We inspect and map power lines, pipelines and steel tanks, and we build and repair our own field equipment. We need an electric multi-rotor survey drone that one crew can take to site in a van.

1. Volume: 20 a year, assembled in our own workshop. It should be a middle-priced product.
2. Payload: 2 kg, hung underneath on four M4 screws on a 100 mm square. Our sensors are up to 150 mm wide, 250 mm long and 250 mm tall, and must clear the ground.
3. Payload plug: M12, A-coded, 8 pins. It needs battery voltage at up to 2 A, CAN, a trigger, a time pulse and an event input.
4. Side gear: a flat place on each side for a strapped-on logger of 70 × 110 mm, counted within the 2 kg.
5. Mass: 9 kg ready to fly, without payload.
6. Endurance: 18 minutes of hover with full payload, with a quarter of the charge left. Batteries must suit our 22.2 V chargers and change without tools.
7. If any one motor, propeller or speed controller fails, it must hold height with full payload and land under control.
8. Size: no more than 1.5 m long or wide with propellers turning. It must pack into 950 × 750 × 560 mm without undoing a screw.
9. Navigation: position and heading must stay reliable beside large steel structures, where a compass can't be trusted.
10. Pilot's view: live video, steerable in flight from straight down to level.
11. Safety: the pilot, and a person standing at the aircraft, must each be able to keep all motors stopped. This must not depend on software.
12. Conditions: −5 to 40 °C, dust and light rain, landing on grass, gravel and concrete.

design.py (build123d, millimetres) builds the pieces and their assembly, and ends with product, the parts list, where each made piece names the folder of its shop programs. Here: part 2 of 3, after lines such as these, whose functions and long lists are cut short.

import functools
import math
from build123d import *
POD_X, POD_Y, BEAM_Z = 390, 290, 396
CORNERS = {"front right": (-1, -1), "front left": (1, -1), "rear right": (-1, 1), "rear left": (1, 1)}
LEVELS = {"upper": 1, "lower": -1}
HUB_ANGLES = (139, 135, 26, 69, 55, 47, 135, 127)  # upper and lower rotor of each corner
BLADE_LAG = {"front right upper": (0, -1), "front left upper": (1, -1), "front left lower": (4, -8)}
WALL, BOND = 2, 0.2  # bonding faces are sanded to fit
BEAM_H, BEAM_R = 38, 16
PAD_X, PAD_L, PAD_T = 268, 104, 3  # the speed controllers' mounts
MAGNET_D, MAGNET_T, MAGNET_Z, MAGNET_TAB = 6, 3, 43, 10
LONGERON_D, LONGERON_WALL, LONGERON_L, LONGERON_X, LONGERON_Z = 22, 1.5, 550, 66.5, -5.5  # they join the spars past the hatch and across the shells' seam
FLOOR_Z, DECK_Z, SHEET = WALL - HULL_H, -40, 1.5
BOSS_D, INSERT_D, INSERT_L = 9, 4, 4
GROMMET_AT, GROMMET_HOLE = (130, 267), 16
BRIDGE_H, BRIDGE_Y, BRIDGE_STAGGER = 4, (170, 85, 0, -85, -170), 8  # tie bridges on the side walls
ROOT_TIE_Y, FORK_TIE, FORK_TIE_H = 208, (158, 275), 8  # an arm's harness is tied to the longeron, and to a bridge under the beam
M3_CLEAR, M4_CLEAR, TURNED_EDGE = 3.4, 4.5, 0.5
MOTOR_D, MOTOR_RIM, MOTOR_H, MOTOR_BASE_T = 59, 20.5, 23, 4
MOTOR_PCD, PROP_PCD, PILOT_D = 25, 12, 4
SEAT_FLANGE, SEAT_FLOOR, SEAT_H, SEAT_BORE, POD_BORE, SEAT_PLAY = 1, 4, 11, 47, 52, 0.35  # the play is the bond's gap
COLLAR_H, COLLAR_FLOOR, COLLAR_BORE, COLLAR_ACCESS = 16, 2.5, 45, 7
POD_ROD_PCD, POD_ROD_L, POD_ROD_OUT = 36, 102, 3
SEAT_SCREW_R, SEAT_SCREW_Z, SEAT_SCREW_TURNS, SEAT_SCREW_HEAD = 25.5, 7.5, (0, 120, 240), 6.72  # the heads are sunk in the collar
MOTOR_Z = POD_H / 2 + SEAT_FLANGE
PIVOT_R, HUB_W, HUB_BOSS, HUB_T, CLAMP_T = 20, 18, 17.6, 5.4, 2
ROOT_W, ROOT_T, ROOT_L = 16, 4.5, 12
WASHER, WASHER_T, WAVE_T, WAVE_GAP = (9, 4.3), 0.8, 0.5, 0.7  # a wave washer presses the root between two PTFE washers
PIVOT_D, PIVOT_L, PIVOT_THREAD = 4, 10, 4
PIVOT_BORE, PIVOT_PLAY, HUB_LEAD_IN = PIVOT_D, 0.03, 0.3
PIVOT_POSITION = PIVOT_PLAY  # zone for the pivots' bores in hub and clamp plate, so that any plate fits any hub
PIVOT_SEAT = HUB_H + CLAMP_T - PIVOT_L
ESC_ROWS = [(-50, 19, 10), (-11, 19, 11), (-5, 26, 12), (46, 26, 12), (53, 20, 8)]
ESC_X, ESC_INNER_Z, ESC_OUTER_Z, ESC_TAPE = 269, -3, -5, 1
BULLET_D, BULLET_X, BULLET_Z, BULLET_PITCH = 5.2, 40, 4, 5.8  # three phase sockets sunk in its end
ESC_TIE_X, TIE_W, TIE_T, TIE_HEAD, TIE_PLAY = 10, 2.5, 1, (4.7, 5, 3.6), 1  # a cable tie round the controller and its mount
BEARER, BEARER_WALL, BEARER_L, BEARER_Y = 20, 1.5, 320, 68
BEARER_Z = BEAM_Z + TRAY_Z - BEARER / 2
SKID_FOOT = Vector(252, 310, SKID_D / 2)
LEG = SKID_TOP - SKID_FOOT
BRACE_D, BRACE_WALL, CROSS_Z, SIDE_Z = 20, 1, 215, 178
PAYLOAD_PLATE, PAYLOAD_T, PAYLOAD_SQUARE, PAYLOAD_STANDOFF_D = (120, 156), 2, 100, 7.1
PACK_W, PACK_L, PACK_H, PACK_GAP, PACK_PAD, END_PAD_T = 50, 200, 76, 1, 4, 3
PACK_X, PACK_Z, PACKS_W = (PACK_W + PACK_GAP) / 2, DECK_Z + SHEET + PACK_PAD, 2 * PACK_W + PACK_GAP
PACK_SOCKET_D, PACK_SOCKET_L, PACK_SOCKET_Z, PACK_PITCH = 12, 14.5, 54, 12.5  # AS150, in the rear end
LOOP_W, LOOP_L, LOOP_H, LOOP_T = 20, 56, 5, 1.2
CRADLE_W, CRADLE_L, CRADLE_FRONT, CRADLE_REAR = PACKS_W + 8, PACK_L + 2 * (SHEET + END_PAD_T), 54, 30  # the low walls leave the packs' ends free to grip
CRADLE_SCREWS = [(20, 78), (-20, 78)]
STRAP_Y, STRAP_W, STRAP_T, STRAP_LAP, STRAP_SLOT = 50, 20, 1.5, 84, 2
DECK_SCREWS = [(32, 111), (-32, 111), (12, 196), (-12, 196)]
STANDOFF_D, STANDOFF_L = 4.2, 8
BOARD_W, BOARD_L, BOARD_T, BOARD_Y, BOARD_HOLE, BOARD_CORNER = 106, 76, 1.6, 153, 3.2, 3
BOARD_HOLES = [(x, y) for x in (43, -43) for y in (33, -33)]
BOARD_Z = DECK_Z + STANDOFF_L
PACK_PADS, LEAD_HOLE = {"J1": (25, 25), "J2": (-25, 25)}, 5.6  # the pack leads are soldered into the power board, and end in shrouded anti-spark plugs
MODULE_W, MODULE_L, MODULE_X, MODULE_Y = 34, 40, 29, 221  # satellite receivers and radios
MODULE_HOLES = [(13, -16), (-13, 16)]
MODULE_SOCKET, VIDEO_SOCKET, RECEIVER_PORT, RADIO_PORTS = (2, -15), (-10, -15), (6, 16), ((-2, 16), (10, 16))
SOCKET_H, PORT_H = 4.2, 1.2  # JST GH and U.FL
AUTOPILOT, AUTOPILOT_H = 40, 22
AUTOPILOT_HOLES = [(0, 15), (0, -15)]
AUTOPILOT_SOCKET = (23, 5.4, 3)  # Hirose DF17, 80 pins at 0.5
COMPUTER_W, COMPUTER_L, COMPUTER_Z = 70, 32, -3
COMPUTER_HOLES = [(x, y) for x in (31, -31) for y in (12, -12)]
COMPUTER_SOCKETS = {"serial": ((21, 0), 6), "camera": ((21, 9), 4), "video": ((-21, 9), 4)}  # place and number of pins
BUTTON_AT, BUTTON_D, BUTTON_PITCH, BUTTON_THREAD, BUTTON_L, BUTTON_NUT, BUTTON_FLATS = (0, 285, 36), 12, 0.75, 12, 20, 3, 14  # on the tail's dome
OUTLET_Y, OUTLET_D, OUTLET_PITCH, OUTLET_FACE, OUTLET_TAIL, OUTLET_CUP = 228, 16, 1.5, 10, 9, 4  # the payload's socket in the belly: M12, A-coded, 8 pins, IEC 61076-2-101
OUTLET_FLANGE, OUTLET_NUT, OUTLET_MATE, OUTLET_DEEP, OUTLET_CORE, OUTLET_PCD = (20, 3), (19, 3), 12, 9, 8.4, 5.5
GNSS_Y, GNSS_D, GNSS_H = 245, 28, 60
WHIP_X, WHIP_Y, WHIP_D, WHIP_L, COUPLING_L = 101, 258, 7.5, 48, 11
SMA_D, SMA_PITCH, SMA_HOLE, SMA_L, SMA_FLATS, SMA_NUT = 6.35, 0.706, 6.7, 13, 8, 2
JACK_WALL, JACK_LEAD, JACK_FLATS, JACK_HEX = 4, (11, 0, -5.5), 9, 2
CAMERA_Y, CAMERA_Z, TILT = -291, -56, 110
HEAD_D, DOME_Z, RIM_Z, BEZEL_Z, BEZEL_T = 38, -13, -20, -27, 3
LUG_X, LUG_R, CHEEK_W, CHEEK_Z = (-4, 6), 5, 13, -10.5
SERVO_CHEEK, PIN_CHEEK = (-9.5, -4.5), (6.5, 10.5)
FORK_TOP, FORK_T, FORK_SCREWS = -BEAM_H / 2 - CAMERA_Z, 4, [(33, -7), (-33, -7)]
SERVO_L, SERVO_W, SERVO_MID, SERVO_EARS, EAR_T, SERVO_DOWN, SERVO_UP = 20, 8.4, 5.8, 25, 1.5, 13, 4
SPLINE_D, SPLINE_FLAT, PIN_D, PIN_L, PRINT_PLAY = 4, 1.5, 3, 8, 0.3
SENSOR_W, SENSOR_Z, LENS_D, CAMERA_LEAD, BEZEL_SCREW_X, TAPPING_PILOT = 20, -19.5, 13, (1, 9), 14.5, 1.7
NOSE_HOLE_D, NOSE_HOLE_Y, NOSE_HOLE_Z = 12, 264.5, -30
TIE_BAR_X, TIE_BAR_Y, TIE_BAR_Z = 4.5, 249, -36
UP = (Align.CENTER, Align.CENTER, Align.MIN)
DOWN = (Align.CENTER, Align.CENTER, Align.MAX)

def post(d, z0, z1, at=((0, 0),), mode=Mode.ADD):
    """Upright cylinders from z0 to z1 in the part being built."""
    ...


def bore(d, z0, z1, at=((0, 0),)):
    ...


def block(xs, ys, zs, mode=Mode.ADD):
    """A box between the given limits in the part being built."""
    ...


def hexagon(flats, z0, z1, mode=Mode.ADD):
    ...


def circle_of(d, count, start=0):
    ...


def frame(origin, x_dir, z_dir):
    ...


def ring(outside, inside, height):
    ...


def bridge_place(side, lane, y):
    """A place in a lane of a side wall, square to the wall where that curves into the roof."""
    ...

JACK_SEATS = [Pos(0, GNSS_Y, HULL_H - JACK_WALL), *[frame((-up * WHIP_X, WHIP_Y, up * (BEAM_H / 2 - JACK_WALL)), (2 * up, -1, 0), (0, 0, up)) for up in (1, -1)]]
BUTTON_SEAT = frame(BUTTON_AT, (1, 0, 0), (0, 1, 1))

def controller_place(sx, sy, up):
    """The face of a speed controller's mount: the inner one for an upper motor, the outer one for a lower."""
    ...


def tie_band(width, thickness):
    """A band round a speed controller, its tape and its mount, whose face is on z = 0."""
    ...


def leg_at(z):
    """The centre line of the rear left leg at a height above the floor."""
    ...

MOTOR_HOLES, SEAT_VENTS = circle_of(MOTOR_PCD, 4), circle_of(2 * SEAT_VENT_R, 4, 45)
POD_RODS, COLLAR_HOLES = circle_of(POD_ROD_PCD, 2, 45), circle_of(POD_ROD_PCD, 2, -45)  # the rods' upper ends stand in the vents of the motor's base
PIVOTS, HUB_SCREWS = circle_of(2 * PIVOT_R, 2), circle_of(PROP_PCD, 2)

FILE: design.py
def make_speed_controller():
    """Board, heat plate and capacitors in shrink sleeve, lying on z = 0 with the motor's end toward +x."""
    with BuildPart() as part:
        for x, height, thick in ESC_ROWS:
            with BuildSketch(Plane.YZ.offset(x)):
                RectangleRounded(height, thick, 3, align=(Align.CENTER, Align.MIN))
        loft(ruled=True)
        with Locations(*[Location((BULLET_X, k * BULLET_PITCH, BULLET_Z), (0, 90, 0)) for k in (-1, 0, 1)]):
            Cylinder(BULLET_D / 2, ESC_ROWS[-1][0] - BULLET_X, align=UP, mode=Mode.SUBTRACT)
    return part.part


def make_controller_pad():
    with BuildPart() as part:
        with BuildSketch():
            RectangleRounded(PAD_L - 10, 16, 2)
        extrude(amount=ESC_TAPE)
    return part.part


def make_controller_tie():
    """Drawn closed, with its tail cut off."""
    with BuildPart() as part:
        add(tie_band(TIE_W, TIE_T))
        with Locations((ESC_TIE_X, 0, ESC_TAPE + ESC_ROWS[2][2])):
            Box(*TIE_HEAD, align=UP)
    return part.part


# ---------------------------------------------------------------- boards, supply and antennas

def circuit_board(width, length, holes):
    with BuildPart() as part:
        with BuildSketch():
            RectangleRounded(width, length, BOARD_CORNER)
        extrude(amount=BOARD_T)
        bore(BOARD_HOLE, 0, BOARD_T, holes)
    return part.part


def make_power_board():
    with BuildPart() as part:
        add(circuit_board(BOARD_W, BOARD_L, BOARD_HOLES))
        with Locations(*PACK_PADS.values()):
            bore(LEAD_HOLE, 0, BOARD_T, circle_of(PACK_PITCH, 2, 90))
        bore(LEAD_HOLE, 0, BOARD_T, circle_of(PACK_PITCH, 2))  # for the leads of the load test
    return part.part


def make_carrier_board():
    return circuit_board(BOARD_W, BOARD_L, BOARD_HOLES + AUTOPILOT_HOLES)


def gh_socket(at, pins):
    """A top-entry JST GH socket on the board being built."""
    half = 0.625 * pins + 0.8
    with Locations((*at, BOARD_T)):
        block((-half - 1, half + 1), (-2.9, 2.9), (0, SOCKET_H))
        block((-half, half), (-2.2, 2.2), (1, SOCKET_H), Mode.SUBTRACT)


def module(ports):
    with BuildPart() as part:
        add(circuit_board(MODULE_W, MODULE_L, MODULE_HOLES))
        gh_socket(MODULE_SOCKET, 6)
        post(2, BOARD_T, BOARD_T + PORT_H, ports)
    return part.part


def make_receiver():
    return module([RECEIVER_PORT])


def make_control_radio():
    return module(RADIO_PORTS)


def make_data_radio():
    with BuildPart() as part:
        add(module(RADIO_PORTS))
        gh_socket(VIDEO_SOCKET, 4)
    return part.part


def make_shield():
    """The screened radio part of a receiver or a radio."""
    with BuildPart() as part:
        block((-12, 12), (-8, 10), (BOARD_T, BOARD_T + 3))
        chamfer(part.edges().group_by(Axis.Z)[-1], 0.4)
    return part.part


def make_computer():
    with BuildPart() as part:
        add(circuit_board(COMPUTER_W, COMPUTER_L, COMPUTER_HOLES))
        for at, pins in COMPUTER_SOCKETS.values():
            gh_socket(at, pins)
    return part.part


def make_computer_heat_sink():
    with BuildPart() as part:
        block((-11, 11), (-12, 12), (BOARD_T, BOARD_T + 6))
        with GridLocations(3.5, 0, 6, 1):
            block((-1.2, 1.2), (-12, 12), (BOARD_T + 2.5, BOARD_T + 6), Mode.SUBTRACT)
    return part.part


def make_autopilot():
    with BuildPart() as part:
        with BuildSketch():
            RectangleRounded(AUTOPILOT, AUTOPILOT, 3)
        extrude(amount=AUTOPILOT_H)
        chamfer(part.edges().group_by(Axis.Z)[-1], 1.5)
        bore(3, 0, 5, AUTOPILOT_HOLES)
        Box(*AUTOPILOT_SOCKET, align=UP, mode=Mode.SUBTRACT)
    return part.part


def make_autopilot_socket():
    with BuildPart() as part:
        Box(*AUTOPILOT_SOCKET, align=UP)
        chamfer(part.edges().group_by(Axis.Z)[-1], 0.4)
    return part.part


def make_pack():
    with BuildPart() as part:
        Box(PACK_W, PACK_L, PACK_H, align=UP)
        fillet(part.edges(), 4)
        with Locations(Location((0, PACK_L / 2, PACK_SOCKET_Z), (90, 0, 0))):
            bore(PACK_SOCKET_D, 0, PACK_SOCKET_L, circle_of(PACK_PITCH, 2, 90))
    return part.part


def make_pack_loop():
    """The pack's webbing handle, over its centre of mass. It lies folded flat, and stands up when it is pulled."""
    with BuildPart() as part:
        with BuildSketch(Plane.YZ):
            with Locations((0, PACK_H + LOOP_H / 2)):
                SlotOverall(LOOP_L, LOOP_H)
                SlotOverall(LOOP_L - 2 * LOOP_T, LOOP_H - 2 * LOOP_T, mode=Mode.SUBTRACT)
        extrude(amount=LOOP_W / 2, both=True)
    return part.part


def make_strap():
    # A hook-and-loop strap through the cradle and round both packs, drawn closed with its ends lapped on top
    height = SHEET + PACK_PAD + PACK_H
    with BuildPart() as part:
        with BuildSketch(Plane.XZ) as band:
            Rectangle(PACKS_W, height, align=(Align.CENTER, Align.MIN))
            fillet(band.vertices().group_by(Axis.Y)[-1], 4)
            inside = band.sketch_local
            offset(amount=STRAP_T)
            add(inside, mode=Mode.SUBTRACT)
            with Locations((0, height + STRAP_T)):
                Rectangle(STRAP_LAP, STRAP_T, align=(Align.CENTER, Align.MIN))
        extrude(amount=STRAP_W / 2, both=True)
    return part.part


def make_arming_button():
    """Flush panel push button with a potted lead; its seat is on z = 0."""
    with BuildPart() as part:
        post(14, 0, 1.5)
        chamfer(part.edges().group_by(Axis.Z)[-1], 0.8)
        post(9, 0, 1.8)
        post(BUTTON_D, -BUTTON_THREAD, 0)
        post(BUTTON_D - 2, -BUTTON_L, 0)
    return part.part


def plain_nut(thread, flats, height):
    with BuildPart() as part:
        hexagon(flats, 0, height)
        bore(thread, 0, height)
    return part.part


def make_button_nut():
    return plain_nut(BUTTON_D, BUTTON_FLATS, BUTTON_NUT)


OUTLET_PINS = [*circle_of(OUTLET_PCD, 7, 116), (0, 0)]


def make_payload_socket():
    """Its flange lies against the inside of the skin on z = 0, and the plug comes from +z."""
    with BuildPart() as part:
        post(OUTLET_D, -OUTLET_TAIL, OUTLET_FACE)
        chamfer(part.edges().group_by(Axis.Z)[-1], 0.4)
        post(OUTLET_FLANGE[0], -OUTLET_FLANGE[1], 0)
        bore(OUTLET_MATE, -OUTLET_TAIL, OUTLET_FACE)
    return part.part


def make_payload_socket_insert():
    floor = OUTLET_FACE - OUTLET_DEEP
    with BuildPart() as part:
        post(OUTLET_MATE, -OUTLET_TAIL, floor)
        post(OUTLET_CORE, floor, OUTLET_FACE - 0.5)
        post(1.2, -OUTLET_TAIL - OUTLET_CUP, 0, OUTLET_PINS)  # solder cups
        bore(1, floor, OUTLET_FACE, OUTLET_PINS)
        block((-0.45, 0.45), (OUTLET_CORE / 2 - 0.4, OUTLET_CORE), (floor, OUTLET_FACE), Mode.SUBTRACT)  # keyway
    return part.part


def make_payload_socket_nut():
    return plain_nut(OUTLET_D, *OUTLET_NUT)


def make_grommet(hole):
    """The skin's outer face is on z = 0."""
    flange, inside = {12: (16, 8), 16: (21, 12)}[hole]
    with BuildPart() as part:
        for z in (-2, WALL):
            post(flange, z, z + 2)
        fillet(part.edges().filter_by(GeomType.CIRCLE), 0.8)
        post(hole, 0, WALL)
        bore(inside, -2, WALL + 2)
    return part.part


def make_antenna_jack():
    """Right-angle SMA bulkhead jack; its seat's inner face is on z = 0."""
    with BuildPart() as part:
        post(SMA_D, 0, SMA_L)
        chamfer(part.edges().group_by(Axis.Z)[-1], 0.4)
        hexagon(JACK_FLATS, -JACK_HEX, 0)
        block((-3.5, 3.5), (-3.5, 3.5), (-9, -JACK_HEX))
        with Locations(Location(JACK_LEAD, (0, -90, 0))):
            Cylinder(1.6, JACK_LEAD[0], align=UP)
    return part.part


def make_jack_nut():
    return plain_nut(SMA_D, SMA_FLATS, SMA_NUT)


def make_satellite_antenna():
    with BuildPart() as part:
        post(GNSS_D - 1.5, 0, GNSS_H)
        fillet(part.edges().group_by(Axis.Z)[-1], 2.5)
        post(GNSS_D, 0, 14)
        chamfer(part.edges().filter_by(GeomType.CIRCLE).group_by(SortBy.RADIUS)[-1], 0.6)
        bore(8, GNSS_H - 0.5, GNSS_H)
        bore(SMA_FLATS + 3, 0, SMA_NUT + 0.5)
        bore(SMA_D, 0, SMA_L - JACK_WALL + 0.6)
    return part.part


def make_whip_coupling():
    with BuildPart() as part:
        hexagon(SMA_FLATS, 0, 6)
        post(SMA_FLATS - 0.2, 6, COUPLING_L)
        bore(SMA_D, 0, SMA_L - JACK_WALL - SMA_NUT + 0.6)
    return part.part


def make_whip():
    with BuildPart() as part:
        post(WHIP_D, COUPLING_L, COUPLING_L + WHIP_L)
        fillet(part.edges().group_by(Axis.Z)[-1], 2)
    return part.part


# ---------------------------------------------------------------- camera

SERVO_HOLES = [(SERVO_MID + s * SERVO_EARS / 2, 0) for s in (1, -1)]
SERVO_FACE = Plane((SERVO_CHEEK[0], 0, 0), x_dir=(0, 0, 1), z_dir=(1, 0, 0)).location
BEZEL_SCREWS = circle_of(2 * BEZEL_SCREW_X, 2)


def make_camera_fork():
    cheek = (-CHEEK_W / 2, CHEEK_W / 2)
    with BuildPart() as part:
        for xs in (SERVO_CHEEK, PIN_CHEEK):
            block(xs, cheek, (CHEEK_Z, FORK_TOP))
        fillet(part.edges().filter_by(Axis.X).group_by(Axis.Z)[0], 3.5)
        block((SERVO_CHEEK[1], PIN_CHEEK[0]), cheek, (9, 15))
        with BuildSketch(Plane.XY.offset(FORK_TOP)):
            with Locations((0, -1.5)):
                RectangleRounded(2 * FORK_SCREWS[0][0] + 10, 20, 3)
        extrude(amount=-FORK_T)
        bore(M3_CLEAR, FORK_TOP - FORK_T, FORK_TOP, FORK_SCREWS)
        with Locations(SERVO_FACE):
            depth = SERVO_CHEEK[1] - SERVO_CHEEK[0]
            with Locations((SERVO_MID, 0)):
                Box(SERVO_L + 0.4, SERVO_W + 0.4, depth, align=UP, mode=Mode.SUBTRACT)
            bore(TAPPING_PILOT, 0, depth, SERVO_HOLES)
            bore(PIN_D + PRINT_PLAY, depth, PIN_CHEEK[1] - SERVO_CHEEK[0])
    return part.part


def make_servo_case():
    """The ears seat on z = 0, and the output stands on the z axis."""
    with BuildPart() as part:
        with Locations((SERVO_MID, 0, SERVO_UP)):
            Box(SERVO_L, SERVO_W, SERVO_UP + SERVO_DOWN, align=DOWN)
        with Locations((SERVO_MID, 0, 0)):
            Box(SERVO_EARS + 5, SERVO_W, EAR_T, align=DOWN)
        bore(2.4, -EAR_T, 0, SERVO_HOLES)
        bore(SPLINE_D + 0.1, SERVO_UP - 3, SERVO_UP)
    return part.part


def d_shaft(play):
    with BuildPart() as part:
        post(SPLINE_D + play, SERVO_UP - 3, -SERVO_CHEEK[0])
        block((SPLINE_FLAT + play / 2, SPLINE_D), (-SPLINE_D, SPLINE_D), (SERVO_UP + 1, -SERVO_CHEEK[0]), Mode.SUBTRACT)
    return part.part


def make_servo_output():
    return d_shaft(0)


def make_camera_housing():
    with BuildPart() as part:
        with BuildSketch(Plane.XZ):
            with BuildLine():
                TangentArc((0, DOME_Z), (HEAD_D / 2, RIM_Z), tangent=(1, 0))
                Polyline((HEAD_D / 2, RIM_Z), (HEAD_D / 2, BEZEL_Z + 0.6), (HEAD_D / 2 - 0.6, BEZEL_Z), (0, BEZEL_Z), (0, DOME_Z))
            make_face()
        revolve(axis=Axis.Z)
        with BuildSketch(Plane.YZ.offset(LUG_X[0])):
            Circle(LUG_R)
            Rectangle(2 * LUG_R, 2 - DOME_Z, align=(Align.CENTER, Align.MAX))
        extrude(amount=LUG_X[1] - LUG_X[0])
        with Locations(SERVO_FACE):
            add(d_shaft(PRINT_PLAY), mode=Mode.SUBTRACT)
            bore(PIN_D + PRINT_PLAY, PIN_CHEEK[1] - PIN_L - 0.5 - SERVO_CHEEK[0], LUG_X[1] - SERVO_CHEEK[0])
        with Locations((0, 0, BEZEL_Z)):
            Box(SENSOR_W + 0.5, SENSOR_W + 0.5, SENSOR_Z - BEZEL_Z, align=UP, mode=Mode.SUBTRACT)
        bore(SENSOR_W - 3, SENSOR_Z, SENSOR_Z + 3)
        bore(7.8, SENSOR_Z - 1, DOME_Z, [CAMERA_LEAD])  # passes the lead's plug
        bore(TAPPING_PILOT, BEZEL_Z, BEZEL_Z + 6, BEZEL_SCREWS)
    return part.part


def make_camera_bezel():
    with BuildPart() as part:
        post(HEAD_D, BEZEL_Z - BEZEL_T, BEZEL_Z)
        chamfer(part.edges().filter_by(GeomType.CIRCLE), 0.6)
        with Locations((0, 0, BEZEL_Z)):  # spigot that holds the sensor board
            Box(SENSOR_W, SENSOR_W, SENSOR_Z - BOARD_T - BEZEL_Z, align=UP)
        bore(LENS_D + 0.5, BEZEL_Z - BEZEL_T, SENSOR_Z)
        bore(2.5, BEZEL_Z - BEZEL_T, BEZEL_Z, BEZEL_SCREWS)
        bore(4.8, BEZEL_Z - BEZEL_T, BEZEL_Z - BEZEL_T / 2, BEZEL_SCREWS)
    return part.part


def make_camera_module():
    with BuildPart() as part:
        with Locations((0, 0, SENSOR_Z)):
            Box(SENSOR_W, SENSOR_W, BOARD_T, align=DOWN)
        post(LENS_D, BEZEL_Z - BEZEL_T, SENSOR_Z)
        bore(LENS_D - 3, BEZEL_Z - BEZEL_T, BEZEL_Z - 1)
    return part.part


def make_camera_lens():
    with BuildPart() as part:
        post(LENS_D - 3, BEZEL_Z - BEZEL_T + 0.5, BEZEL_Z - 1)
    return part.part


# ---------------------------------------------------------------- standard fasteners

def shank(d, length):
    with BuildPart() as part:
        post(d, -length, 0)
        chamfer(part.edges().group_by(Axis.Z)[0], 0.12 * d)
    return part.part


def make_cap_screw(d, length):
    """ISO 4762"""
    head, key = {3: (5.5, 2.5), 4: (7, 3)}[d]
    with BuildPart() as part:
        post(head, 0, d)
        chamfer(part.edges().group_by(Axis.Z)[-1], 0.1 * d)
        hexagon(key, 0.45 * d, d, Mode.SUBTRACT)
        add(shank(d, length))
    return part.part


def make_button_screw(d, length):
    """ISO 7380"""
    head, height, key = 1.9 * d, 0.55 * d, {3: 2, 4: 2.5}[d]
    with BuildPart() as part:
        with BuildSketch(Plane.XZ):
            with BuildLine():
                Polyline((0.21 * head, height), (0, height), (0, 0), (head / 2, 0), (head / 2, 0.15 * height))
                RadiusArc((0.21 * head, height), (head / 2, 0.15 * height), 0.55 * head)
            make_face()
        revolve(axis=Axis.Z)
        hexagon(key, 0.4 * height, height, Mode.SUBTRACT)
        add(shank(d, length))
    return part.part


def make_seat_screw():
    """ISO 10642 M3 x 8"""
    with BuildPart() as part:
        add(shank(3, 8))
        Cone(1.5, SEAT_SCREW_HEAD / 2, (SEAT_SCREW_HEAD - 3) / 2, align=DOWN)
        hexagon(2, -1.3, 0, Mode.SUBTRACT)
    return part.part


def make_tapping_screw():
    """2.2 x 6.5, pan head with a cross recess"""
    with BuildPart() as part:
        post(4.2, 0, 1.8)
        fillet(part.edges().group_by(Axis.Z)[-1], 0.7)
        with PolarLocations(0, 2, 0, 180):
            block((-1.1, 1.1), (-0.25, 0.25), (0.85, 1.8), Mode.SUBTRACT)
        post(2.2, -4.7, 0)
        with Locations((0, 0, -4.7)):
            Cone(0.2, 1.1, 1.8, align=DOWN)
    return part.part


def make_lock_nut():
    """ISO 10511 M4"""
    with BuildPart() as part:
        hexagon(7, 0, 3.2)
        post(6.6, 3.2, 5)
        fillet(part.edges().group_by(Axis.Z)[-1], 0.6)
        bore(4, 0, 5)
    return part.part


def make_pod_rod():
    return shank(3, POD_ROD_L)


def make_pod_nut():
    """ISO 4032 M3"""
    return plain_nut(3, 5.5, 2.4)


def make_payload_standoff():
    return ring(PAYLOAD_STANDOFF_D, 4, STANDOFF_L)


def make_standoff():
    return ring(STANDOFF_D, 3, STANDOFF_L)


def make_insert():
    with BuildPart() as part:
        post(INSERT_D, -INSERT_L, 0)
        bore(3, -INSERT_L, 0)
    return part.part


def make_magnet():
    with BuildPart() as part:
        post(MAGNET_D, 0, MAGNET_T)
        chamfer(part.edges().filter_by(GeomType.CIRCLE), 0.15)
    return part.part


def make_tilt_pin():
    with BuildPart() as part:
        post(PIN_D, 0, PIN_L)
        chamfer(part.edges().filter_by(GeomType.CIRCLE), 0.3)
    return part.part


# ---------------------------------------------------------------- where the pieces stand

ABOVE, BELOW, AHEAD, ASTERN, LEFT, RIGHT = (0, 0, 1), (0, 0, -1), (0, -1, 0), (0, 1, 0), (1, 0, 0), (-1, 0, 0)
SHELLS = ("Rear shell-1", "Front shell-1")
RADIO_NAMES = ("Control radio", "Data radio")
FLIP = Rot(180, 0, 0)
AIRFRAME = Pos(0, 0, BEAM_Z)
REAR, FRONT = HALVES = (AIRFRAME, AIRFRAME * Rot(0, 0, 180))


class Rotor:
    """One of the eight drives: its name, its number, and the places of motor, hub, blades and speed controller."""

    def __init__(self, number, corner, level):
        (sx, sy), up, angle = CORNERS[corner], LEVELS[level], HUB_ANGLES[number - 1]
        self.number, self.corner, self.name, self.up = number, corner, f"{corner} {level}", up
        self.pod = (number + 1) // 2
        self.spin = sx * sy * up  # 1 is anticlockwise from above
        self.at = (sx * POD_X, sy * POD_Y, BEAM_Z + up * MOTOR_Z)
        self.motor = frame(self.at, (-sx, 0, 0), (0, 0, up))
        self.bell = frame(self.at, Vector(1, 0, 0).rotate(Axis.Z, angle), (0, 0, up))
        self.hub = self.bell * Pos(0, 0, MOTOR_H)
        self.pivots = [self.hub * Pos(*at) for at in PIVOTS]
        self.blades = [Location((pivot * Pos(0, 0, HUB_T + WASHER_T + ROOT_T / 2)).position, (0, 0, angle + turn + lag))
                       for pivot, turn, lag in zip(self.pivots, (0, 180), BLADE_LAG.get(self.name, (0, 0)))]
        self.pad = AIRFRAME * controller_place(sx, sy, up)
        self.controller = self.pad * Pos(0, 0, ESC_TAPE)

    def copy(self, piece):
        return f"{piece}-{self.number}"

    def share(self, piece, each):
        """This rotor's copies of a piece of which every rotor has several."""
        return copies(piece, each, each * (self.number - 1))

    def blade_copies(self):
        before = sum(other.spin == self.spin for other in ROTORS[:self.number - 1])
        return copies("Anticlockwise blade" if self.spin > 0 else "Clockwise blade", 2, 2 * before)


def copies(piece, count, after=0):
    return [f"{piece}-{after + k + 1}" for k in range(count)]


ROTORS = [Rotor(2 * i + j + 1, corner, level) for i, corner in enumerate(CORNERS) for j, level in enumerate(LEVELS)]
UPPER, LOWER = ROTORS[::2], ROTORS[1::2]
POD_NUTS = [r.motor * Pos(*at, COLLAR_FLOOR - COLLAR_H - SEAT_FLANGE) for r in LOWER for at in COLLAR_HOLES]
SKIDS = [Rot(0, 0, turn) * frame((SKID_FOOT.X, 0, SKID_FOOT.Z), (0, 1, 0), (LEG.Z, 0, -LEG.X)) for turn in (0, 180)]
CROSS_BRACES = [Rot(0, 0, turn) * frame((0, leg_at(CROSS_Z).Y, CROSS_Z), (1, 0, 0), (0, LEG.Y, LEG.Z)) for turn in (0, 180)]
SIDE_BRACES = [Rot(0, 0, turn) * frame((leg_at(SIDE_Z).X, 0, SIDE_Z), (0, 1, 0), (LEG.X, 0, LEG.Z)) for turn in (0, 180)]
PAYLOAD_Z = BEARER_Z - BEARER / 2 - PAYLOAD_T
PAYLOAD_FACE = PAYLOAD_Z + PAYLOAD_T - STANDOFF_L
POWER_BOARD = AIRFRAME * Pos(0, BOARD_Y, BOARD_Z)
CARRIER_BOARD = AIRFRAME * Pos(0, -BOARD_Y, BOARD_Z)
RECEIVERS = [half * Pos(MODULE_X, MODULE_Y, BOARD_Z) for half in HALVES]
RADIOS = [half * Pos(-MODULE_X, MODULE_Y, BOARD_Z) for half in HALVES]
COMPUTER = AIRFRAME * frame((0, SHEET - CRADLE_L / 2 - STANDOFF_L, COMPUTER_Z), (1, 0, 0), (0, -1, 0))
PACKS = [AIRFRAME * Pos(s * PACK_X, 0, PACK_Z) for s in (1, -1)]
BUTTON = REAR * BUTTON_SEAT
OUTLET = AIRFRAME * Pos(0, -OUTLET_Y, FLOOR_Z) * FLIP
CAMERA = AIRFRAME * Pos(0, CAMERA_Y, CAMERA_Z)
SERVO = CAMERA * SERVO_FACE
GNSS_JACKS = [half * JACK_SEATS[0] for half in HALVES]
WHIP_JACKS = [half * seat for half in HALVES for seat in JACK_SEATS[1:]]
JACKS = GNSS_JACKS + WHIP_JACKS
FLOOR_BOSSES = [half * Pos(*at, DECK_Z) for holes in (DECK_SCREWS, CRADLE_SCREWS) for half in HALVES for at in holes]

BOARD_SCREWS = [board * Pos(*at, BOARD_T) for board, holes in (
    (POWER_BOARD, BOARD_HOLES), (RECEIVERS[0], MODULE_HOLES), (RADIOS[0], MODULE_HOLES),
    (CARRIER_BOARD, BOARD_HOLES), (RECEIVERS[1], MODULE_HOLES), (RADIOS[1], MODULE_HOLES), (COMPUTER, COMPUTER_HOLES)) for at in holes]


# ---------------------------------------------------------------- wiring

PACK_VOLTS, HOVER_AMPS = 22.2, 10  # each drive in hover with the payload
DRIVE_AMPS, PHASE_AMPS = 14, 18  # each drive at its rated torque

# Sockets of the two made boards: reference, place on the board, turn, and nets from pin 1 on
DRIVE_SOCKETS = {f"J{r.number + 2}": (CORNERS[r.corner][0] * 43.5, CORNERS[r.corner][1] * (12 - 6 * r.up)) for r in ROTORS}  # XT60
SUPPLY_SOCKETS = {  # JST XA, which latches
    "supply A": ("J11", 12, -32, 0, ["+5VA", "GND", "CURRENT1", "VOLTAGE"]),
    "supply B": ("J12", -12, -32, 0, ["+5VB", "GND", "CURRENT2", "GND", "+5VC"]),
    "payload": ("J13", 32, -32, 0, ["PAYLOAD", "GND"])}


def serial_port(name, fourth=None, fifth=None):
    return [f"{name}_5V", f"{name}_TX", f"{name}_RX", fourth, fifth, "GND"]


CARRIER_SOCKETS = {  # JST GH, but for the supplies
    "supply A": ("J1", 34, 18, 90, SUPPLY_SOCKETS["supply A"][-1]),
    "supply B": ("J13", -34, 18, -90, SUPPLY_SOCKETS["supply B"][-1]),
    **{corner: (f"J{k + 2}", sx * 47, sy * 21, sx * 90, [f"PWM{2 * k + 1}", "GND", f"PWM{2 * k + 2}", "GND"]) for k, (corner, (sx, sy)) in enumerate(CORNERS.items())},
    "Receiver-1": ("J6", 47, 7, 90, serial_port("GNSS1")),
    "Receiver-2": ("J7", -30, -32, 180, serial_port("GNSS2", "PPS", "EVENT")),
    "Data radio-1": ("J8", 30, -32, 180, serial_port("RADIO1")),
    "Control radio-1": ("J9", -47, 7, -90, serial_port("RADIO2", "KILL")),
    "Computer-1": ("J10", 28, -2, 90, serial_port("CPU")),
    "servo": ("J11", 4, -32, 180, ["TILT", "SERVO_5V", "GND"]),
    "button": ("J12", -47, -7, -90, ["STOP", "GND", "STOP", "GND", "ARMED", "LAMP"]),
    "payload": ("J14", -12, -32, 180, ["PPS", "EVENT", "TRIGGER", "CAN1_H", "CAN1_L", "GND"]),
    "spare CAN": ("J15", 47, -7, 90, ["SPARE_5V", "CAN2_H", "CAN2_L", "GND"]),
    "spare I2C": ("J16", 16, -32, 180, ["SPARE_5V", "SCL", "SDA", "GND"]),
}
PORT_AMPS = {"Receiver-1": 0.15, "Receiver-2": 0.15, "Data radio-1": 0.8, "Control radio-1": 0.4, "Computer-1": 0.8, "servo": 0.5}
LOOP_SAGS = ((190, 255, -30), (190, 310, -30))  # the controllers' leads hang clear of the arm's edges
LONGERON_TIES, PIGTAIL_Y = (90, 0, -90), 242  # where the front arms' supplies are tied to a longeron, and where the whips' pigtails cross it
PIGTAIL_EXITS = {RECEIVER_PORT: RIGHT, RADIO_PORTS[0]: RIGHT, RADIO_PORTS[1]: LEFT}
LENGTHS = {  # free lengths of the runs; 1 and -1 are upper and lower rotor, or rear and front arm
    ("phases", 1): 100, ("phases", -1): 85, ("throttle", 1): 84, ("throttle", -1): 65, ("plug", 1): (68, 58), ("plug", -1): (77, 65),
    ("root", 1): 42, ("root", -1): 119, "grommet": 135, "controller": (85, 95), "pack": 85, "supply A": (97, 82), "supply B": (97, 82),
    "Receiver-1": (100, 108), "Control radio-1": (102, 108), "Receiver-2": (45,), "Data radio-1": (45,), "Computer-1": (54,), "Video": 135,
    RECEIVER_PORT: 120, RADIO_PORTS[0]: 115, RADIO_PORTS[1]: 142, "Camera": (78, 144, 88), "Servo": (60, 85), "Button": (146, 117), "Payload": (92, 137, 68)}


def point(place, *at):
    return [round(v, 2) for v in (place * Pos(*at)).position]


def way(place, direction):
    return [round(v, 3) for v in (place * Pos(*direction)).position - place.position]


def end(copy, by, place, at, out, row, **more):
    return {"on": copy, "by": by, "at": point(place, *at), "out": way(place, out), "row": way(place, row), **more}


def socket(copy, place, at, pins):
    return end(copy, f"JST GH {pins}", place, (*at, BOARD_T + SOCKET_H), ABOVE, LEFT, keyed="by label and length")


def on_power_board(reference, **more):
    return {"board": "Power board-1", "ref": reference, **more}


def on_carrier(name):
    return {"board": "Carrier board-1", "ref": CARRIER_SOCKETS[name][0], "keyed": "by label and length"}


def tie_row(places):
    """Ties along the fuselage, each given by its copy and its point: the holds, and the run through them."""
    holds = {f"tie {k}": {"tie": copy, "at": at, "along": AHEAD} for k, (copy, at) in enumerate(places)}
    spans = [abs(a[1] - b[1]) + 0.5 for (_, a), (_, b) in zip(places, places[1:])]
    return holds, ["tie 0", *[step for k, span in enumerate(spans, 1) for step in (span, f"tie {k}")]]


def side_ties(side, lane, bundle, ys):
    return tie_row([(SHELLS[y < 0], point(AIRFRAME * bridge_place(side, lane, y), 0, 0, BRIDGE_H + bundle / 2)) for y in ys])


def harness(name, ends, runs, **more):
    return {"name": name, "after": "Fork screw-1", "ends": ends, "runs": runs, **more}


def phase_leads(r):
    """They hang in an open loop from the motor's foot to the speed controller."""
    ends = {"motor": end(r.copy("Motor base"), "lead", r.motor, (MOTOR_D / 2 + 1.5, 0, MOTOR_BASE_T / 2), LEFT, ASTERN, pitch=3.4),
            "esc": end(r.copy("Speed controller"), "bullet", r.controller, (BULLET_X, 0, BULLET_Z), LEFT, ASTERN, pitch=BULLET_PITCH)}
    return harness(f"Phases {r.name}", ends, [["motor", LENGTHS["phases", r.up], "esc"]],
                   wires=[[phase, f"motor.{k}", f"esc.{k}", "AWG16 black silicone", PHASE_AMPS] for k, phase in enumerate("UVW", 1)])


def arm_harness(corner):
    """Supply and throttle of a pod's two speed controllers, out through the grommet under the beam."""
    sx, sy = CORNERS[corner]

    def at(x, y, z):
        return point(AIRFRAME, sx * x, sy * y, z)

    ends, wires = {"throttle": on_carrier(corner)}, []
    for k, r in enumerate(r for r in ROTORS if r.corner == corner):
        ends[f"plug{k}"] = on_power_board(f"J{r.number + 2}", keyed="all eight outlets are alike")
        ends[f"esc{k}"] = end(r.copy("Speed controller"), "solder", r.controller, (ESC_ROWS[0][0], 0, 5), RIGHT, ASTERN, pitch=3.6)
        wires += [[f"OUT{r.number}", f"plug{k}.2", f"esc{k}.1", "AWG12 black PTFE", DRIVE_AMPS], ["GND", f"plug{k}.1", f"esc{k}.4", "AWG12 black PTFE", DRIVE_AMPS],
                  [f"PWM{r.number}", f"throttle.{2 * k + 1}", f"esc{k}.2", "AWG26 yellow silicone"], ["GND", f"throttle.{2 * k + 2}", f"esc{k}.3", "AWG26 black silicone"]]
    longeron, radius = f"Longeron-{1 + (sx < 0)}", 3.8
    on_top = LONGERON_Z + LONGERON_D / 2 + radius
    holds = {"root": {"tie": longeron, "at": at(LONGERON_X, ROOT_TIE_Y, on_top), "along": [0, sy, 0]},
             "fork": {"tie": SHELLS[sy < 0], "at": at(*FORK_TIE, -BEAM_H / 2 - FORK_TIE_H - radius), "along": [sx, 0, 0]}}
    if sy > 0:
        ties, row = side_ties(sx, "signal", 3, BRIDGE_Y[3::-1])
        runs = [["throttle", LENGTHS["throttle", sy], *row, LENGTHS["root", sy], "root"], *[[f"plug{k}", LENGTHS["plug", sy][k], "root"] for k in (0, 1)]]
    else:
        ties, row = tie_row([(longeron, point(AIRFRAME, sx * LONGERON_X, y, on_top)) for y in LONGERON_TIES])
        runs = [*[[f"plug{k}", LENGTHS["plug", sy][k], row[0]] for k in (0, 1)], [*row, LENGTHS["root", sy], "root"], ["throttle", LENGTHS["throttle", sy], "root"]]
    runs += [["root", LENGTHS["grommet"], at(*GROMMET_AT, 1 - BEAM_H / 2), "fork"],
             *[["fork", LENGTHS["controller"][k], at(*sag), f"esc{k}"] for k, sag in enumerate(LOOP_SAGS)]]
    return harness(f"Arm {corner}", ends, runs, holds=holds | ties, wires=wires)


def pack_lead(k, reference):
    """Either lead carries the whole hover alone, should the other pack drop out."""
    ends = {"pack": end(f"Pack-{k}", "AS150", PACKS[k - 1], (0, PACK_L / 2, PACK_SOCKET_Z), ASTERN, ABOVE, keyed="both packs are alike", after="Pack-2"),
            "board": on_power_board(reference, by="solder", out=ABOVE)}
    wires = [[net, f"board.{pin}", f"pack.{pin}", f"AWG6 {colour} silicone", len(ROTORS) * HOVER_AMPS] for pin, net, colour in ((1, "GND", "black"), (2, f"PACK{k}", "red"))]
    return harness(f"Pack lead {k}", ends, [["pack", LENGTHS["pack"], "board"]], wires=wires, after="Power board-1")


def supply_harness(name, side, *cores):
    """The autopilot's two supplies run on opposite walls."""
    (reference, *_, nets), (first, last), (ties, row) = SUPPLY_SOCKETS[name], LENGTHS[name], side_ties(side, "supply", 4.4, BRIDGE_Y[1:4])
    return harness(f"Avionics {name}", {"power": on_power_board(reference), "carrier": on_carrier(name)}, [["power", first, *row, last, "carrier"]], holds=ties,
                   wires=[[net, f"power.{k}", f"carrier.{k}", f"AWG22 {colour} silicone", amps] for k, (net, (colour, amps)) in enumerate(zip(nets, cores), 1)])


def payload_harness():
    """Pack voltage, CAN, a trigger, and the front receiver's time pulse and event input."""
    (reference, *_, supply), (first, last, signals), (ties, row) = SUPPLY_SOCKETS["payload"], LENGTHS["Payload"], side_ties(1, "accessory", 2.6, BRIDGE_Y[1:])
    cups = -OUTLET_TAIL - OUTLET_CUP
    ends = {"power": on_power_board(reference), "carrier": on_carrier("payload"),
            "socket": end("Payload socket insert-1", "solder", OUTLET, (0, 0, cups), BELOW, LEFT, pins={str(k): point(OUTLET, *at, cups) for k, at in enumerate(OUTLET_PINS, 1)})}
    wires = [[net, f"power.{k}", f"socket.{k}", f"AWG24 {colour} PTFE", 2] for k, (net, colour) in enumerate(zip(supply, ("red", "black")), 1)]
    wires += [[net, f"carrier.{k}", f"socket.{k + 2}", f"AWG28 {colour} silicone"]
              for k, (net, colour) in enumerate(zip(CARRIER_SOCKETS["payload"][-1], ("blue", "grey", "orange", "yellow", "green", "black")), 1)]
    return harness("Payload", ends, [["power", first, *row, last, "socket"], {"via": ["carrier", signals, "socket"], "cover": "twisted"}], holds=ties, wires=wires)


def button_harness():
    """Two poles in parallel, so that one broken wire doesn't stop the rotors in flight; and the lamp, with its anode on ARMED."""
    (first, last), (ties, row) = LENGTHS["Button"], side_ties(-1, "accessory", 3.4, BRIDGE_Y[:4])
    ends = {"button": end("Arming button-1", "lead", BUTTON, (0, 0, -BUTTON_L), BELOW, LEFT, pitch=1.2), "plug": on_carrier("button")}
    return harness("Button", ends, [["button", first, *row, last, "plug"]], holds=ties,
                   wires=[[net, f"plug.{k}", f"button.{k}", f"AWG28 {'black' if net == 'GND' else 'white'} silicone"] for k, net in enumerate(CARRIER_SOCKETS["button"][-1], 1)])


def serial_harness(copy, place, at):
    """A serial port with its supply, in the pin order of Dronecode DS-009; pins 4 and 5 carry time marks or the stop in place of flow control."""
    nets, (first, *last), amps = CARRIER_SOCKETS[copy][-1], LENGTHS[copy], PORT_AMPS[copy]
    ties, row = side_ties(math.copysign(1, place.position.X), "data", 3, BRIDGE_Y[:4]) if last else ({}, [])
    cores = (("red", amps), ("white", 0), ("green", 0), ("blue", 0), ("grey", 0), ("black", amps))
    return harness(f"Serial {copy}", {"unit": socket(copy, place, at, 6), "carrier": on_carrier(copy)}, [{"via": ["unit", first, *row, *last, "carrier"], "cover": "twisted"}], holds=ties,
                   wires=[[net, f"carrier.{k}", f"unit.{k}", f"AWG28 {colour} silicone", a] for k, (net, (colour, a)) in enumerate(zip(nets, cores), 1) if net])


def video_harness():
    """100BASE-TX from the computer to the data radio."""
    ends = {"computer": socket("Computer-1", COMPUTER, *COMPUTER_SOCKETS["video"]), "radio": socket("Data radio-1", RADIOS[1], VIDEO_SOCKET, 4)}
    return harness("Video", ends, [{"via": ["computer", LENGTHS["Video"], "radio"], "cover": "twisted"}],
                   wires=[[net, f"computer.{a}", f"radio.{b}", f"AWG28 {colour} PTFE"]
                          for net, a, b, colour in (("RXN>TXN", 1, 3, "green"), ("RXP>TXP", 2, 4, "white"), ("TXN>RXN", 3, 1, "orange"), ("TXP>RXP", 4, 2, "yellow"))])


def pigtail(k, jack, copy, place, port):
    """Long enough to be pressed on in the open hatch, before the deck slides under its dome."""
    ends = {"jack": end(f"Antenna jack-{k}", "lead", jack, JACK_LEAD, LEFT, ASTERN),
            "port": end(copy, "U.FL", place, (*port, BOARD_T + PORT_H), ABOVE, ASTERN, exit=way(place, PIGTAIL_EXITS[port]), keyed="by length")}
    x, y, _ = jack.position
    over = [point(AIRFRAME, math.copysign(LONGERON_X, x), math.copysign(PIGTAIL_Y, y), LONGERON_Z + LONGERON_D / 2 + 4)] if port in RADIO_PORTS else []
    return harness(f"Pigtail {k}", ends, [["jack", LENGTHS[port], *over, "port"]], cables=[{"kind": "coax", "d": 1.13, "from": "jack", "to": "port"}], after="Arming button-1")


def nose_harness(name, ends, side, wires, holds=None):
    """From the camera mount through the hole in the nose to the tie bar behind it, and on through any further holds."""
    holds = {"bar": {"tie": SHELLS[1], "at": point(AIRFRAME, side * TIE_BAR_X, -TIE_BAR_Y, TIE_BAR_Z + BRIDGE_H + 1), "along": ASTERN}} | (holds or {})
    outside, *inside = LENGTHS[name]
    via = ["unit", outside, point(AIRFRAME, side * 1.5, 1 - NOSE_HOLE_Y, NOSE_HOLE_Z), *[step for pair in zip(holds, inside) for step in pair], "plug"]
    return harness(name, ends, [{"via": via, "cover": "twisted"}], holds=holds,
                   wires=[[net, f"plug.{k}", f"unit.{k}", f"AWG30 {colour} silicone", amps] for k, (net, colour, amps) in enumerate(wires, 1)])


# Rails: PACK1 and PACK2, 22.2 V, each behind its pack's 80 A time-lag fuse on a 91 A lead and a 90 A plug: 40 A in hover, 100 A for seconds at full thrust.
#   Behind a Hall sensor each they join as VBUS. The sensors read both ways, so the autopilot sees a pack that is missing or is being charged by the other.
#   OUT1 to OUT8, behind a 25 A fuse each, on 28 A wires and 30 A plugs. PAYLOAD, behind a 2 A fuse, by "Payload".
#   +5VA, 1.1 of 2 A, from U1 of the power board: rear receiver, control radio. +5VB, 1.5 of 2 A, from U2: front receiver, data radio.
#   The autopilot takes either of these through a diode. +5VC, 1.4 of 2 A, from U3: computer, camera, servo, buzzer, spare ports. Every port has a resettable fuse.
# Each motor: its own sensorless speed controller, by "Phases"; its OUT and throttle reach that by "Arm". There are no brakes or encoders.
#   The controller holds the phase current to 26 A, which is under 25 A from OUT at any pack voltage.
# Tilt servo: autopilot output TILT, by "Servo". Camera: the computer's USB port, by "Camera".
# Receivers, radios and computer: one autopilot serial port each, by "Serial"; their antennas by "Pigtail".
# Stop: all eight throttles pass a gate on the carrier, which needs no software. It is shut while the arming button is out (STOP, by "Button"),
#   or while the pilot's stop switch raises KILL at the control radio. The button starts nothing: the pilot does, from a distance. Only the pack plugs isolate.
def harnesses():
    out = [arm_harness(corner) for corner in CORNERS] + [phase_leads(r) for r in ROTORS]
    out += [supply_harness("supply A", 1, ("red", 1.1), ("black", 1.4), ("white", 0), ("blue", 0)),
            supply_harness("supply B", -1, ("red", 1.5), ("black", 1.4), ("white", 0), ("black", 1.4), ("orange", 1.4))]
    for k, radio in enumerate(RADIO_NAMES):
        out += [serial_harness(f"Receiver-{k + 1}", RECEIVERS[k], MODULE_SOCKET), serial_harness(f"{radio}-1", RADIOS[k], MODULE_SOCKET),
                pigtail(k + 1, GNSS_JACKS[k], f"Receiver-{k + 1}", RECEIVERS[k], RECEIVER_PORT)]
        out += [pigtail(2 * k + j + 3, WHIP_JACKS[2 * k + j], f"{radio}-1", RADIOS[k], port) for j, port in enumerate(RADIO_PORTS)]
    camera = {"unit": end("Camera module-1", "lead", CAMERA, (*CAMERA_LEAD, SENSOR_Z), ABOVE, LEFT, pitch=0.9), "plug": socket("Computer-1", COMPUTER, *COMPUTER_SOCKETS["camera"])}
    servo = {"unit": end("Servo case-1", "lead", SERVO, (SERVO_MID + SERVO_L / 2, 0, 2 - SERVO_DOWN), LEFT, ASTERN, pitch=0.9), "plug": on_carrier("servo")}
    return out + [
        serial_harness("Computer-1", COMPUTER, COMPUTER_SOCKETS["serial"][0]), video_harness(), payload_harness(), button_harness(),
        nose_harness("Camera", camera, 1, [("USB5V", "red", 0.2), ("D-", "white", 0), ("D+", "green", 0), ("GND", "black", 0.2)], side_ties(1, "data", 2.4, BRIDGE_Y[4:])[0]),
        nose_harness("Servo", servo, -1, [("TILT", "orange", 0), ("SERVO_5V", "red", PORT_AMPS["servo"]), ("GND", "brown", PORT_AMPS["servo"])]),
        *[pack_lead(k, reference) for k, reference in enumerate(PACK_PADS, 1)]]


# ---------------------------------------------------------------- parts list, joins and order

ORANGE, WHITE, BLACK = "#ff7a00 paint", "#f4f5f7 paint", "black anodised"
COVERS = ("Rear cover-1", "Front cover-1")
MOTOR_FIXED = {"Motor base": 1, "Motor stator": 1, "Motor windings": 1, "Motor bearing outer ring": 2}
MOTOR_TURNING = {"Motor bell": 1, "Motor magnets": 1, "Motor shaft": 1, "Motor clip": 1, "Motor bearing inner ring": 2}
PROPELLER_HUB = {"Hub": 1, "Clamp plate": 1, "Hub screw": 2, "Pivot screw": 2, "Blade washer": 4, "Wave washer": 2}


def arm_of(corner):
    return f"{corner.capitalize()} arm-1"


def set_of(rotor, *lists):
    return [copy for pieces in lists for piece, each in pieces.items() for copy in rotor.share(piece, each)]


def made(folder, material, finish, **more):
    return {"folder": folder, "material": material, "finish": finish, **more}


def unit(name, material, finish, grams, **more):
    return {"bought": name, "material": material, "finish": finish, "grams": grams, **more}


def threads(d, pitch, z0, z1, at=((0, 0),), male=False):
    return [{"male": male, "d": d, "pitch": pitch, "from": [x, y, z0], "to": [x, y, z1]} for x, y in at]


def parts_list():
    motor = "brushless outrunner motor 5210, 24N28P, 300 KV, 25.2 V 29 A, shaft 4"
    servo = "sub-micro servo 6 g, metal gears, 4 mm spline, 180 deg, 5 V 0.5 A, 0.1 N m"
    camera = "USB camera module 20 x 20 with lens, 5 V 0.2 A"
    receiver = "multi-band RTK satellite receiver module, 5 V 0.15 A"
    computer = "companion computer module 70 x 32 with heat sink, H.264 encoder and Ethernet, 5 V 0.6 A"
    pack = (f"semi-solid lithium polymer battery pack 6S 22.2 V 16 Ah 10C, {PACK_L} x {PACK_H} x {PACK_W} at most, with balancing protection board, "
            "80 A time-lag fuse, thermistor, AS150 socket and lifting loop")
    outlet = "sealed panel socket M12, A-coded, 8 solder cups, M16 thread, 30 V 2 A"
    whip = "stub whip antenna, SMA male"
    radios = dict(zip(RADIO_NAMES, ("900 MHz diversity telemetry radio module with a switched output, 5 V 0.4 A", "2.4 GHz broadband data radio module, 20 Mbit/s, Ethernet and serial, 5 V 0.8 A")))
    sheet, bar = "aluminium 5052-H32", "aluminium 6061-T6"
    return {
        "Rear shell": made("rear_shell", "PA12", WHITE),
        "Front shell": made("front_shell", "PA12", ORANGE),
        "Rear left arm": made("arm", "PA12", WHITE),
        "Front right arm": made("arm", "PA12", ORANGE),
        "Rear right arm": made("mirrored_arm", "PA12", WHITE),
        "Front left arm": made("mirrored_arm", "PA12", ORANGE),
        "Rear cover": made("rear_cover", "PA12", WHITE),
        "Front cover": made("front_cover", "PA12", ORANGE),
        "Gasket": made("gasket", "foam", "black foam"),
        "Spar": made("spar", bar, "aluminium"),
        "Longeron": made("longeron", bar, "aluminium"),
        "Bulkhead": made("bulkhead", sheet, "aluminium"),
        "Hardpoint": made("hardpoint", bar, "aluminium"),
        "Tray": made("tray", sheet, ORANGE),
        "Skid": made("skid", bar, WHITE),
        "Cross brace": made("cross_brace", bar, WHITE),
        "Side brace": made("side_brace", bar, WHITE),
        "Bearer": made("bearer", bar, WHITE),
        "Sleeve": made("sleeve", bar, "aluminium"),
        "Payload plate": made("payload_plate", sheet, BLACK),
        "Cradle": made("cradle", sheet, "aluminium"),
        "Pack pad": made("pack_pad", "foam", "black foam"),
        "End pad": made("end_pad", "foam", "black foam"),
        "Deck": made("deck", sheet, "aluminium"),
        "Power board": made("power_board", "FR4", "green plastic"),
        "Carrier board": made("carrier_board", "FR4", "green plastic"),
        "Motor seat": made("motor_seat", bar, BLACK),
        "Lower seat": made("lower_seat", bar, BLACK),
        "Pod collar": made("pod_collar", bar, BLACK),
        "Hub": made("hub", "aluminium 7075-T6", BLACK),
        "Clamp plate": made("clamp_plate", bar, BLACK),
        "Controller pad": made("controller_pad", "foam", "black foam"),
        "Camera fork": made("camera_fork", "PA12", "black paint"),
        "Camera housing": made("camera_housing", "PA12", "black paint"),
        "Camera bezel": made("camera_bezel", "PA12", "black paint"),
        "Motor base": unit(motor, "aluminium", BLACK, 24, threads=threads(3, 0.5, 0, MOTOR_BASE_T, MOTOR_HOLES)),
        "Motor stator": unit(motor, "silicon steel", "steel", 52),
        "Motor windings": unit(motor, "copper", "copper", 32),
        "Motor bearing outer ring": unit(motor, "bearing steel", "steel", 1.8),
        "Motor bearing inner ring": unit(motor, "bearing steel", "steel", 0.9),
        "Motor bell": unit(motor, "aluminium and steel", BLACK, 36, threads=threads(3, 0.5, MOTOR_H, MOTOR_H - 4.8, circle_of(PROP_PCD, 4))),
        "Motor magnets": unit(motor, "neodymium", "nickel", 21),
        "Motor shaft": unit(motor, "stainless steel", "steel", 5),
        "Motor clip": unit(motor, "spring steel", "blackened steel", 0.2),
        "Anticlockwise blade": unit("folding propeller blade 20.4 x 6.9, CCW", "carbon-filled nylon", "#39393c plastic", 18),
        "Clockwise blade": unit("folding propeller blade 20.4 x 6.9, CW", "carbon-filled nylon", "#39393c plastic", 18),
        "Blade washer": unit("ptfe washer M4, 4.3 x 9 x 0.8", "PTFE", "white plastic", 0.08),
        "Wave washer": {"bought": "DIN137 M4", "finish": "stainless steel"},
        "Pivot screw": unit("precision shoulder screw 4 x 10, M3 x 4, low head, 12.9, zinc flake", "alloy steel 12.9", "zinc flake", 2, threads=threads(3, 0.5, 0, -PIVOT_THREAD, male=True)),
        "Speed controller": unit("brushless speed controller 6S 40 A, phase current limit set to 26 A, opto input, sleeved, with heat plate and 3.5 mm phase sockets",
                                 "circuit board in shrink sleeve", "#2e2e32 plastic", 36),
        "Controller tie": unit("cable tie 2.5 x 160, nylon, 80 N", "PA66", "black plastic", 0.3, flexible=True),
        "Pack": unit(pack, "lithium polymer", "#2b3440 plastic", 1570),  # 226 Wh/kg
        "Pack loop": unit(pack, "fabric", "black fabric", 2, flexible=True),
        "Strap": unit("hook-and-loop battery strap 20 x 450", "fabric", "#b02020 fabric", 7, flexible=True),
        "Autopilot": unit("cased autopilot module, three inertial units on tuned isolators, compass and barometer, 80-pin plug, 5 V 0.5 A", "aluminium", "#e86a10 paint", 35,
                          threads=threads(3, 0.5, 0, 5, AUTOPILOT_HOLES)),
        "Autopilot socket": unit("board-to-board socket DF17, 80 pins, 0.5 pitch", "LCP", "white plastic", 0.5),
        "Receiver": unit(receiver, "FR4", "#a02020 plastic", 8),
        "Receiver shield": unit(receiver, "tinned steel", "steel", 3),
        **{name: unit(radio, "FR4", "#1d4f9c plastic", 9) for name, radio in radios.items()},
        **{f"{name} shield": unit(radio, "tinned steel", "steel", 4) for name, radio in radios.items()},
        "Computer": unit(computer, "FR4", "green plastic", 14),
        "Computer heat sink": unit(computer, "aluminium", BLACK, 6),
        "Arming button": unit("panel push button 12 mm, latching, two poles, lit, sealed, with lead, 2 A", "stainless steel 304", "stainless steel", 5.8,
                              threads=threads(BUTTON_D, BUTTON_PITCH, 0, -BUTTON_THREAD, male=True)),
        "Button nut": unit("panel nut M12 x 0.75", "brass", "nickel", 1.1, threads=threads(BUTTON_D, BUTTON_PITCH, 0, BUTTON_NUT)),
        "Payload socket": unit(outlet, "brass", "nickel", 17.1, threads=threads(OUTLET_D, OUTLET_PITCH, 0, OUTLET_FACE, male=True) + threads(OUTLET_MATE, 1, OUTLET_FACE - OUTLET_DEEP, OUTLET_FACE)),
        "Payload socket insert": unit(outlet, "PA66", "black plastic", 3.1),
        "Payload socket nut": unit("panel nut M16 x 1.5", "brass", "nickel", 2.8, threads=threads(OUTLET_D, OUTLET_PITCH, 0, OUTLET_NUT[1])),
        "Antenna jack": unit("SMA bulkhead jack, right angle, on a coax pigtail", "brass", "brass", 5, threads=threads(SMA_D, SMA_PITCH, 0, SMA_L, male=True)),
        "Jack nut": unit("SMA panel nut 1/4-36", "brass", "brass", 0.4, threads=threads(SMA_D, SMA_PITCH, 0, SMA_NUT)),
        "Satellite antenna": unit("helical multi-band satellite antenna 28 x 60, SMA male", "ABS", "black plastic", 19, threads=threads(SMA_D, SMA_PITCH, SMA_NUT + 0.5, SMA_L - JACK_WALL + 0.6)),
        "Whip coupling": unit(whip, "brass", "brass", 2.5, threads=threads(SMA_D, SMA_PITCH, 0, SMA_L - JACK_WALL - SMA_NUT + 0.6)),
        "Whip": unit(whip, "ABS", "black plastic", 3),
        "Servo case": unit(servo, "PA6-GF30", "black plastic", 5.5),
        "Servo output": unit(servo, "brass", "brass", 0.7),
        "Camera module": unit(camera, "FR4", "black plastic", 5),
        "Camera lens": unit(camera, "glass", "clear", 0.3),
        "Grommet": unit("rubber grommet for a 16 mm hole, 16 x 12, 2 mm panel", "rubber", "black rubber", 1.44, flexible=True),
        "Nose grommet": unit("rubber grommet for a 12 mm hole, 12 x 8, 2 mm panel", "rubber", "black rubber", 0.95, flexible=True),
        "Hatch magnet": {"bought": "MAGNET 6x3"},
        "Cover magnet": {"bought": "MAGNET 6x3"},
        "Insert": {"bought": "INSERT M3x4"},
        "Standoff": {"bought": "STANDOFF M3x8"},
        "Payload standoff": {"bought": "STANDOFF M4x8"},
        "Motor screw": {"bought": "ISO4762 M3x8", "finish": "stainless steel"},
        "Pod rod": {"bought": f"ROD M3x{POD_ROD_L}", "finish": "stainless steel"},
        "Pod nut": {"bought": "ISO4032 M3", "finish": "stainless steel"},
        "Seat screw": {"bought": "ISO10642 M3x8", "finish": "stainless steel"},
        "Hub screw": {"bought": "ISO7380 M3x18", "finish": "blackened steel"},
        "Leg bolt": {"bought": "ISO4762 M4x30", "finish": "stainless steel"},
        "Tray screw": {"bought": "ISO7380 M4x10", "finish": "stainless steel"},
        "Lock nut": {"bought": "ISO10511 M4", "finish": "stainless steel"},
        "Deck screw": {"bought": "ISO7380 M3x5"},
        "Board screw": {"bought": "ISO7380 M3x5"},
        "Autopilot screw": {"bought": "ISO7380 M3x5"},
        "Fork screw": {"bought": "ISO4762 M3x8", "finish": "stainless steel"},
        "Tapping screw": {"bought": "TAPPING 2.2x6.5", "finish": "blackened steel"},
        "Tilt pin": {"bought": "ISO2338 3x8", "finish": "stainless steel"},
    }


def joins():
    """Glue is structural epoxy or the foam's own adhesive. Welds are TIG, and the landing gear is aged after them.
    Only the tees hold a spar in epoxy: in bulkheads and arms it lies in elastic polyurethane, so that the nylon can grow and shrink along it.
    Every screw in a tapped hole is set with medium threadlocker. The magnets are bedded with the cover shut, so that each pair touches."""
    out = [[*SHELLS, "glue"], [*COVERS, "glue"], ["Pack pad-1", "Cradle-1", "glue"], ["Autopilot socket-1", "Carrier board-1", "solder"],
           ["Tilt pin-1", "Camera fork-1", "glue"], ["Camera lens-1", "Camera module-1", "glue"], ["Servo output-1", "Camera housing-1", "glue"]]
    for k, (half, lid) in enumerate(zip(SHELLS, COVERS)):
        out += [[copy, half, "glue"] for copy in [*copies("Hardpoint", 2, 2 * k), *copies("Hatch magnet", 3, 3 * k), *copies("Bulkhead", 2, 2 * k), *copies("Longeron", 2), f"Spar-{k + 1}"]]
        out += [[copy, f"Spar-{k + 1}", "glue"] for copy in copies("Bulkhead", 2, 2 * k)]
        out += [[copy, half, "press"] for copy in copies("Insert", 4, 4 * k) + copies("Insert", 2 + 2 * k, 8 + 2 * k)]
        out += [[copy, half, "snap"] for copy in copies("Grommet", 2, 2 * k)]
        out += [[copy, lid, "glue"] for copy in ["Gasket-1", *copies("Cover magnet", 3, 3 * k)]]
        out += [[copy, f"Deck-{k + 1}", "press"] for copy in copies("Standoff", 8, 8 * k)]
        out += [[copy, f"Skid-{k + 1}", "weld"] for copy in [f"Side brace-{k + 1}", *copies("Cross brace", 2), *copies("Bearer", 2)]]
    out += [["Nose grommet-1", SHELLS[1], "snap"], ["Payload socket insert-1", "Payload socket-1", "press"]]
    out += [[*pair, "glue"] for pair in zip(copies("Pack loop", 2), copies("Pack", 2))]
    out += [[*pair, "magnet"] for pair in zip(copies("Cover magnet", 6), copies("Hatch magnet", 6))]
    out += [[copy, "Cradle-1", "press"] for copy in copies("Standoff", 4, 16)]
    out += [[copy, "Cradle-1", "glue"] for copy in copies("End pad", 3)]
    out += [[copy, "Payload plate-1", "press"] for copy in copies("Payload standoff", 4)]
    out += [[strap, copy, "tie"] for strap in copies("Strap", 2) for copy in ["Cradle-1", *copies("Pack", 2)]]
    for corner, (_, sy) in CORNERS.items():
        out += [[arm_of(corner), SHELLS[sy < 0], "glue"], [arm_of(corner), f"Spar-{1 + (sy < 0)}", "glue"]]
    for r in ROTORS:
        out += [[r.copy("Controller pad"), arm_of(r.corner), "glue"], [r.copy("Speed controller"), r.copy("Controller pad"), "glue"],
                [r.copy("Controller tie"), arm_of(r.corner), "tie"], [r.copy("Controller tie"), r.copy("Speed controller"), "tie"],
                [f"{'Motor seat' if r.up > 0 else 'Pod collar'}-{r.pod}", arm_of(r.corner), "glue"]]
    return out


def tolerances():
    """Each piece gets both of its pivot bores in one set-up on the mill."""
    def pivots(z):
        return [{"at": [*at, z], "d": PIVOT_BORE, "size": "H7", "position": PIVOT_POSITION} for at in PIVOTS]

    seat, plate, face = (PIVOT_SEAT + HUB_T) / 2, CLAMP_T / 2, [0, PROP_PCD / 2, 0]
    return {"Hub": {"general": "ISO 2768-mK", "datums": [face, [0, 0, HUB_T], [PIVOT_R / 2, HUB_W / 2, HUB_T / 2]], "features": pivots(seat)},
            "Clamp plate": {"general": "ISO 2768-mK", "datums": [face, *[[*at, plate] for at in PIVOTS]], "features": pivots(plate)}}


def put(what, way=None, travel=30, **more):
    step = {"put": [what] if isinstance(what, str) else what, **more}
    return step | {"from": list(way), "travel": travel} if way else step


def group(name, *steps):
    return {"group": name, "steps": list(steps)}


def airframe_order():
    steps = [put(SHELLS[0]), put(copies("Longeron", 2), AHEAD, 320), put(SHELLS[1], AHEAD, 270),
             put(copies("Insert", 12) + copies("Hardpoint", 4) + copies("Hatch magnet", 6), ABOVE, 110), put(copies("Insert", 2, 12), BELOW)]
    for k, jack in enumerate(JACKS, 1):  # a roof jack comes through the hatch, a whip's through the open end of its beam
        out, at = jack.z_axis.direction, jack.position
        path = [list(out * -24), [0, -0.4 * at.Y, 0], [0, 0, 90]] if k <= 2 else [list(out * -15), [0, math.copysign(22, at.Y), 0], [at.X, 0, 0]]
        steps += [put(f"Antenna jack-{k}", path=path), put(f"Jack nut-{k}", out)]
    steps += [put(copies("Spar", 2), LEFT, 560), put(["Bulkhead-1", "Bulkhead-4"], LEFT, 220), put(["Bulkhead-2", "Bulkhead-3"], RIGHT, 220)]
    steps += [put(arm_of(corner), (sx, 0, 0), 220) for corner, (sx, _) in CORNERS.items()]
    out = BUTTON.z_axis.direction
    return steps + [put(copies("Grommet", 4), BELOW), put("Nose grommet-1", AHEAD, 12),
                    put(["Payload socket-1", "Payload socket insert-1"], path=[[0, 0, 30], [0, 70, 0], [0, 0, 100]]), put("Payload socket nut-1", BELOW),
                    put("Button nut-1", path=[list(out * -25), [0, -110, 0], [0, 0, 70]]), put("Arming button-1", out)]
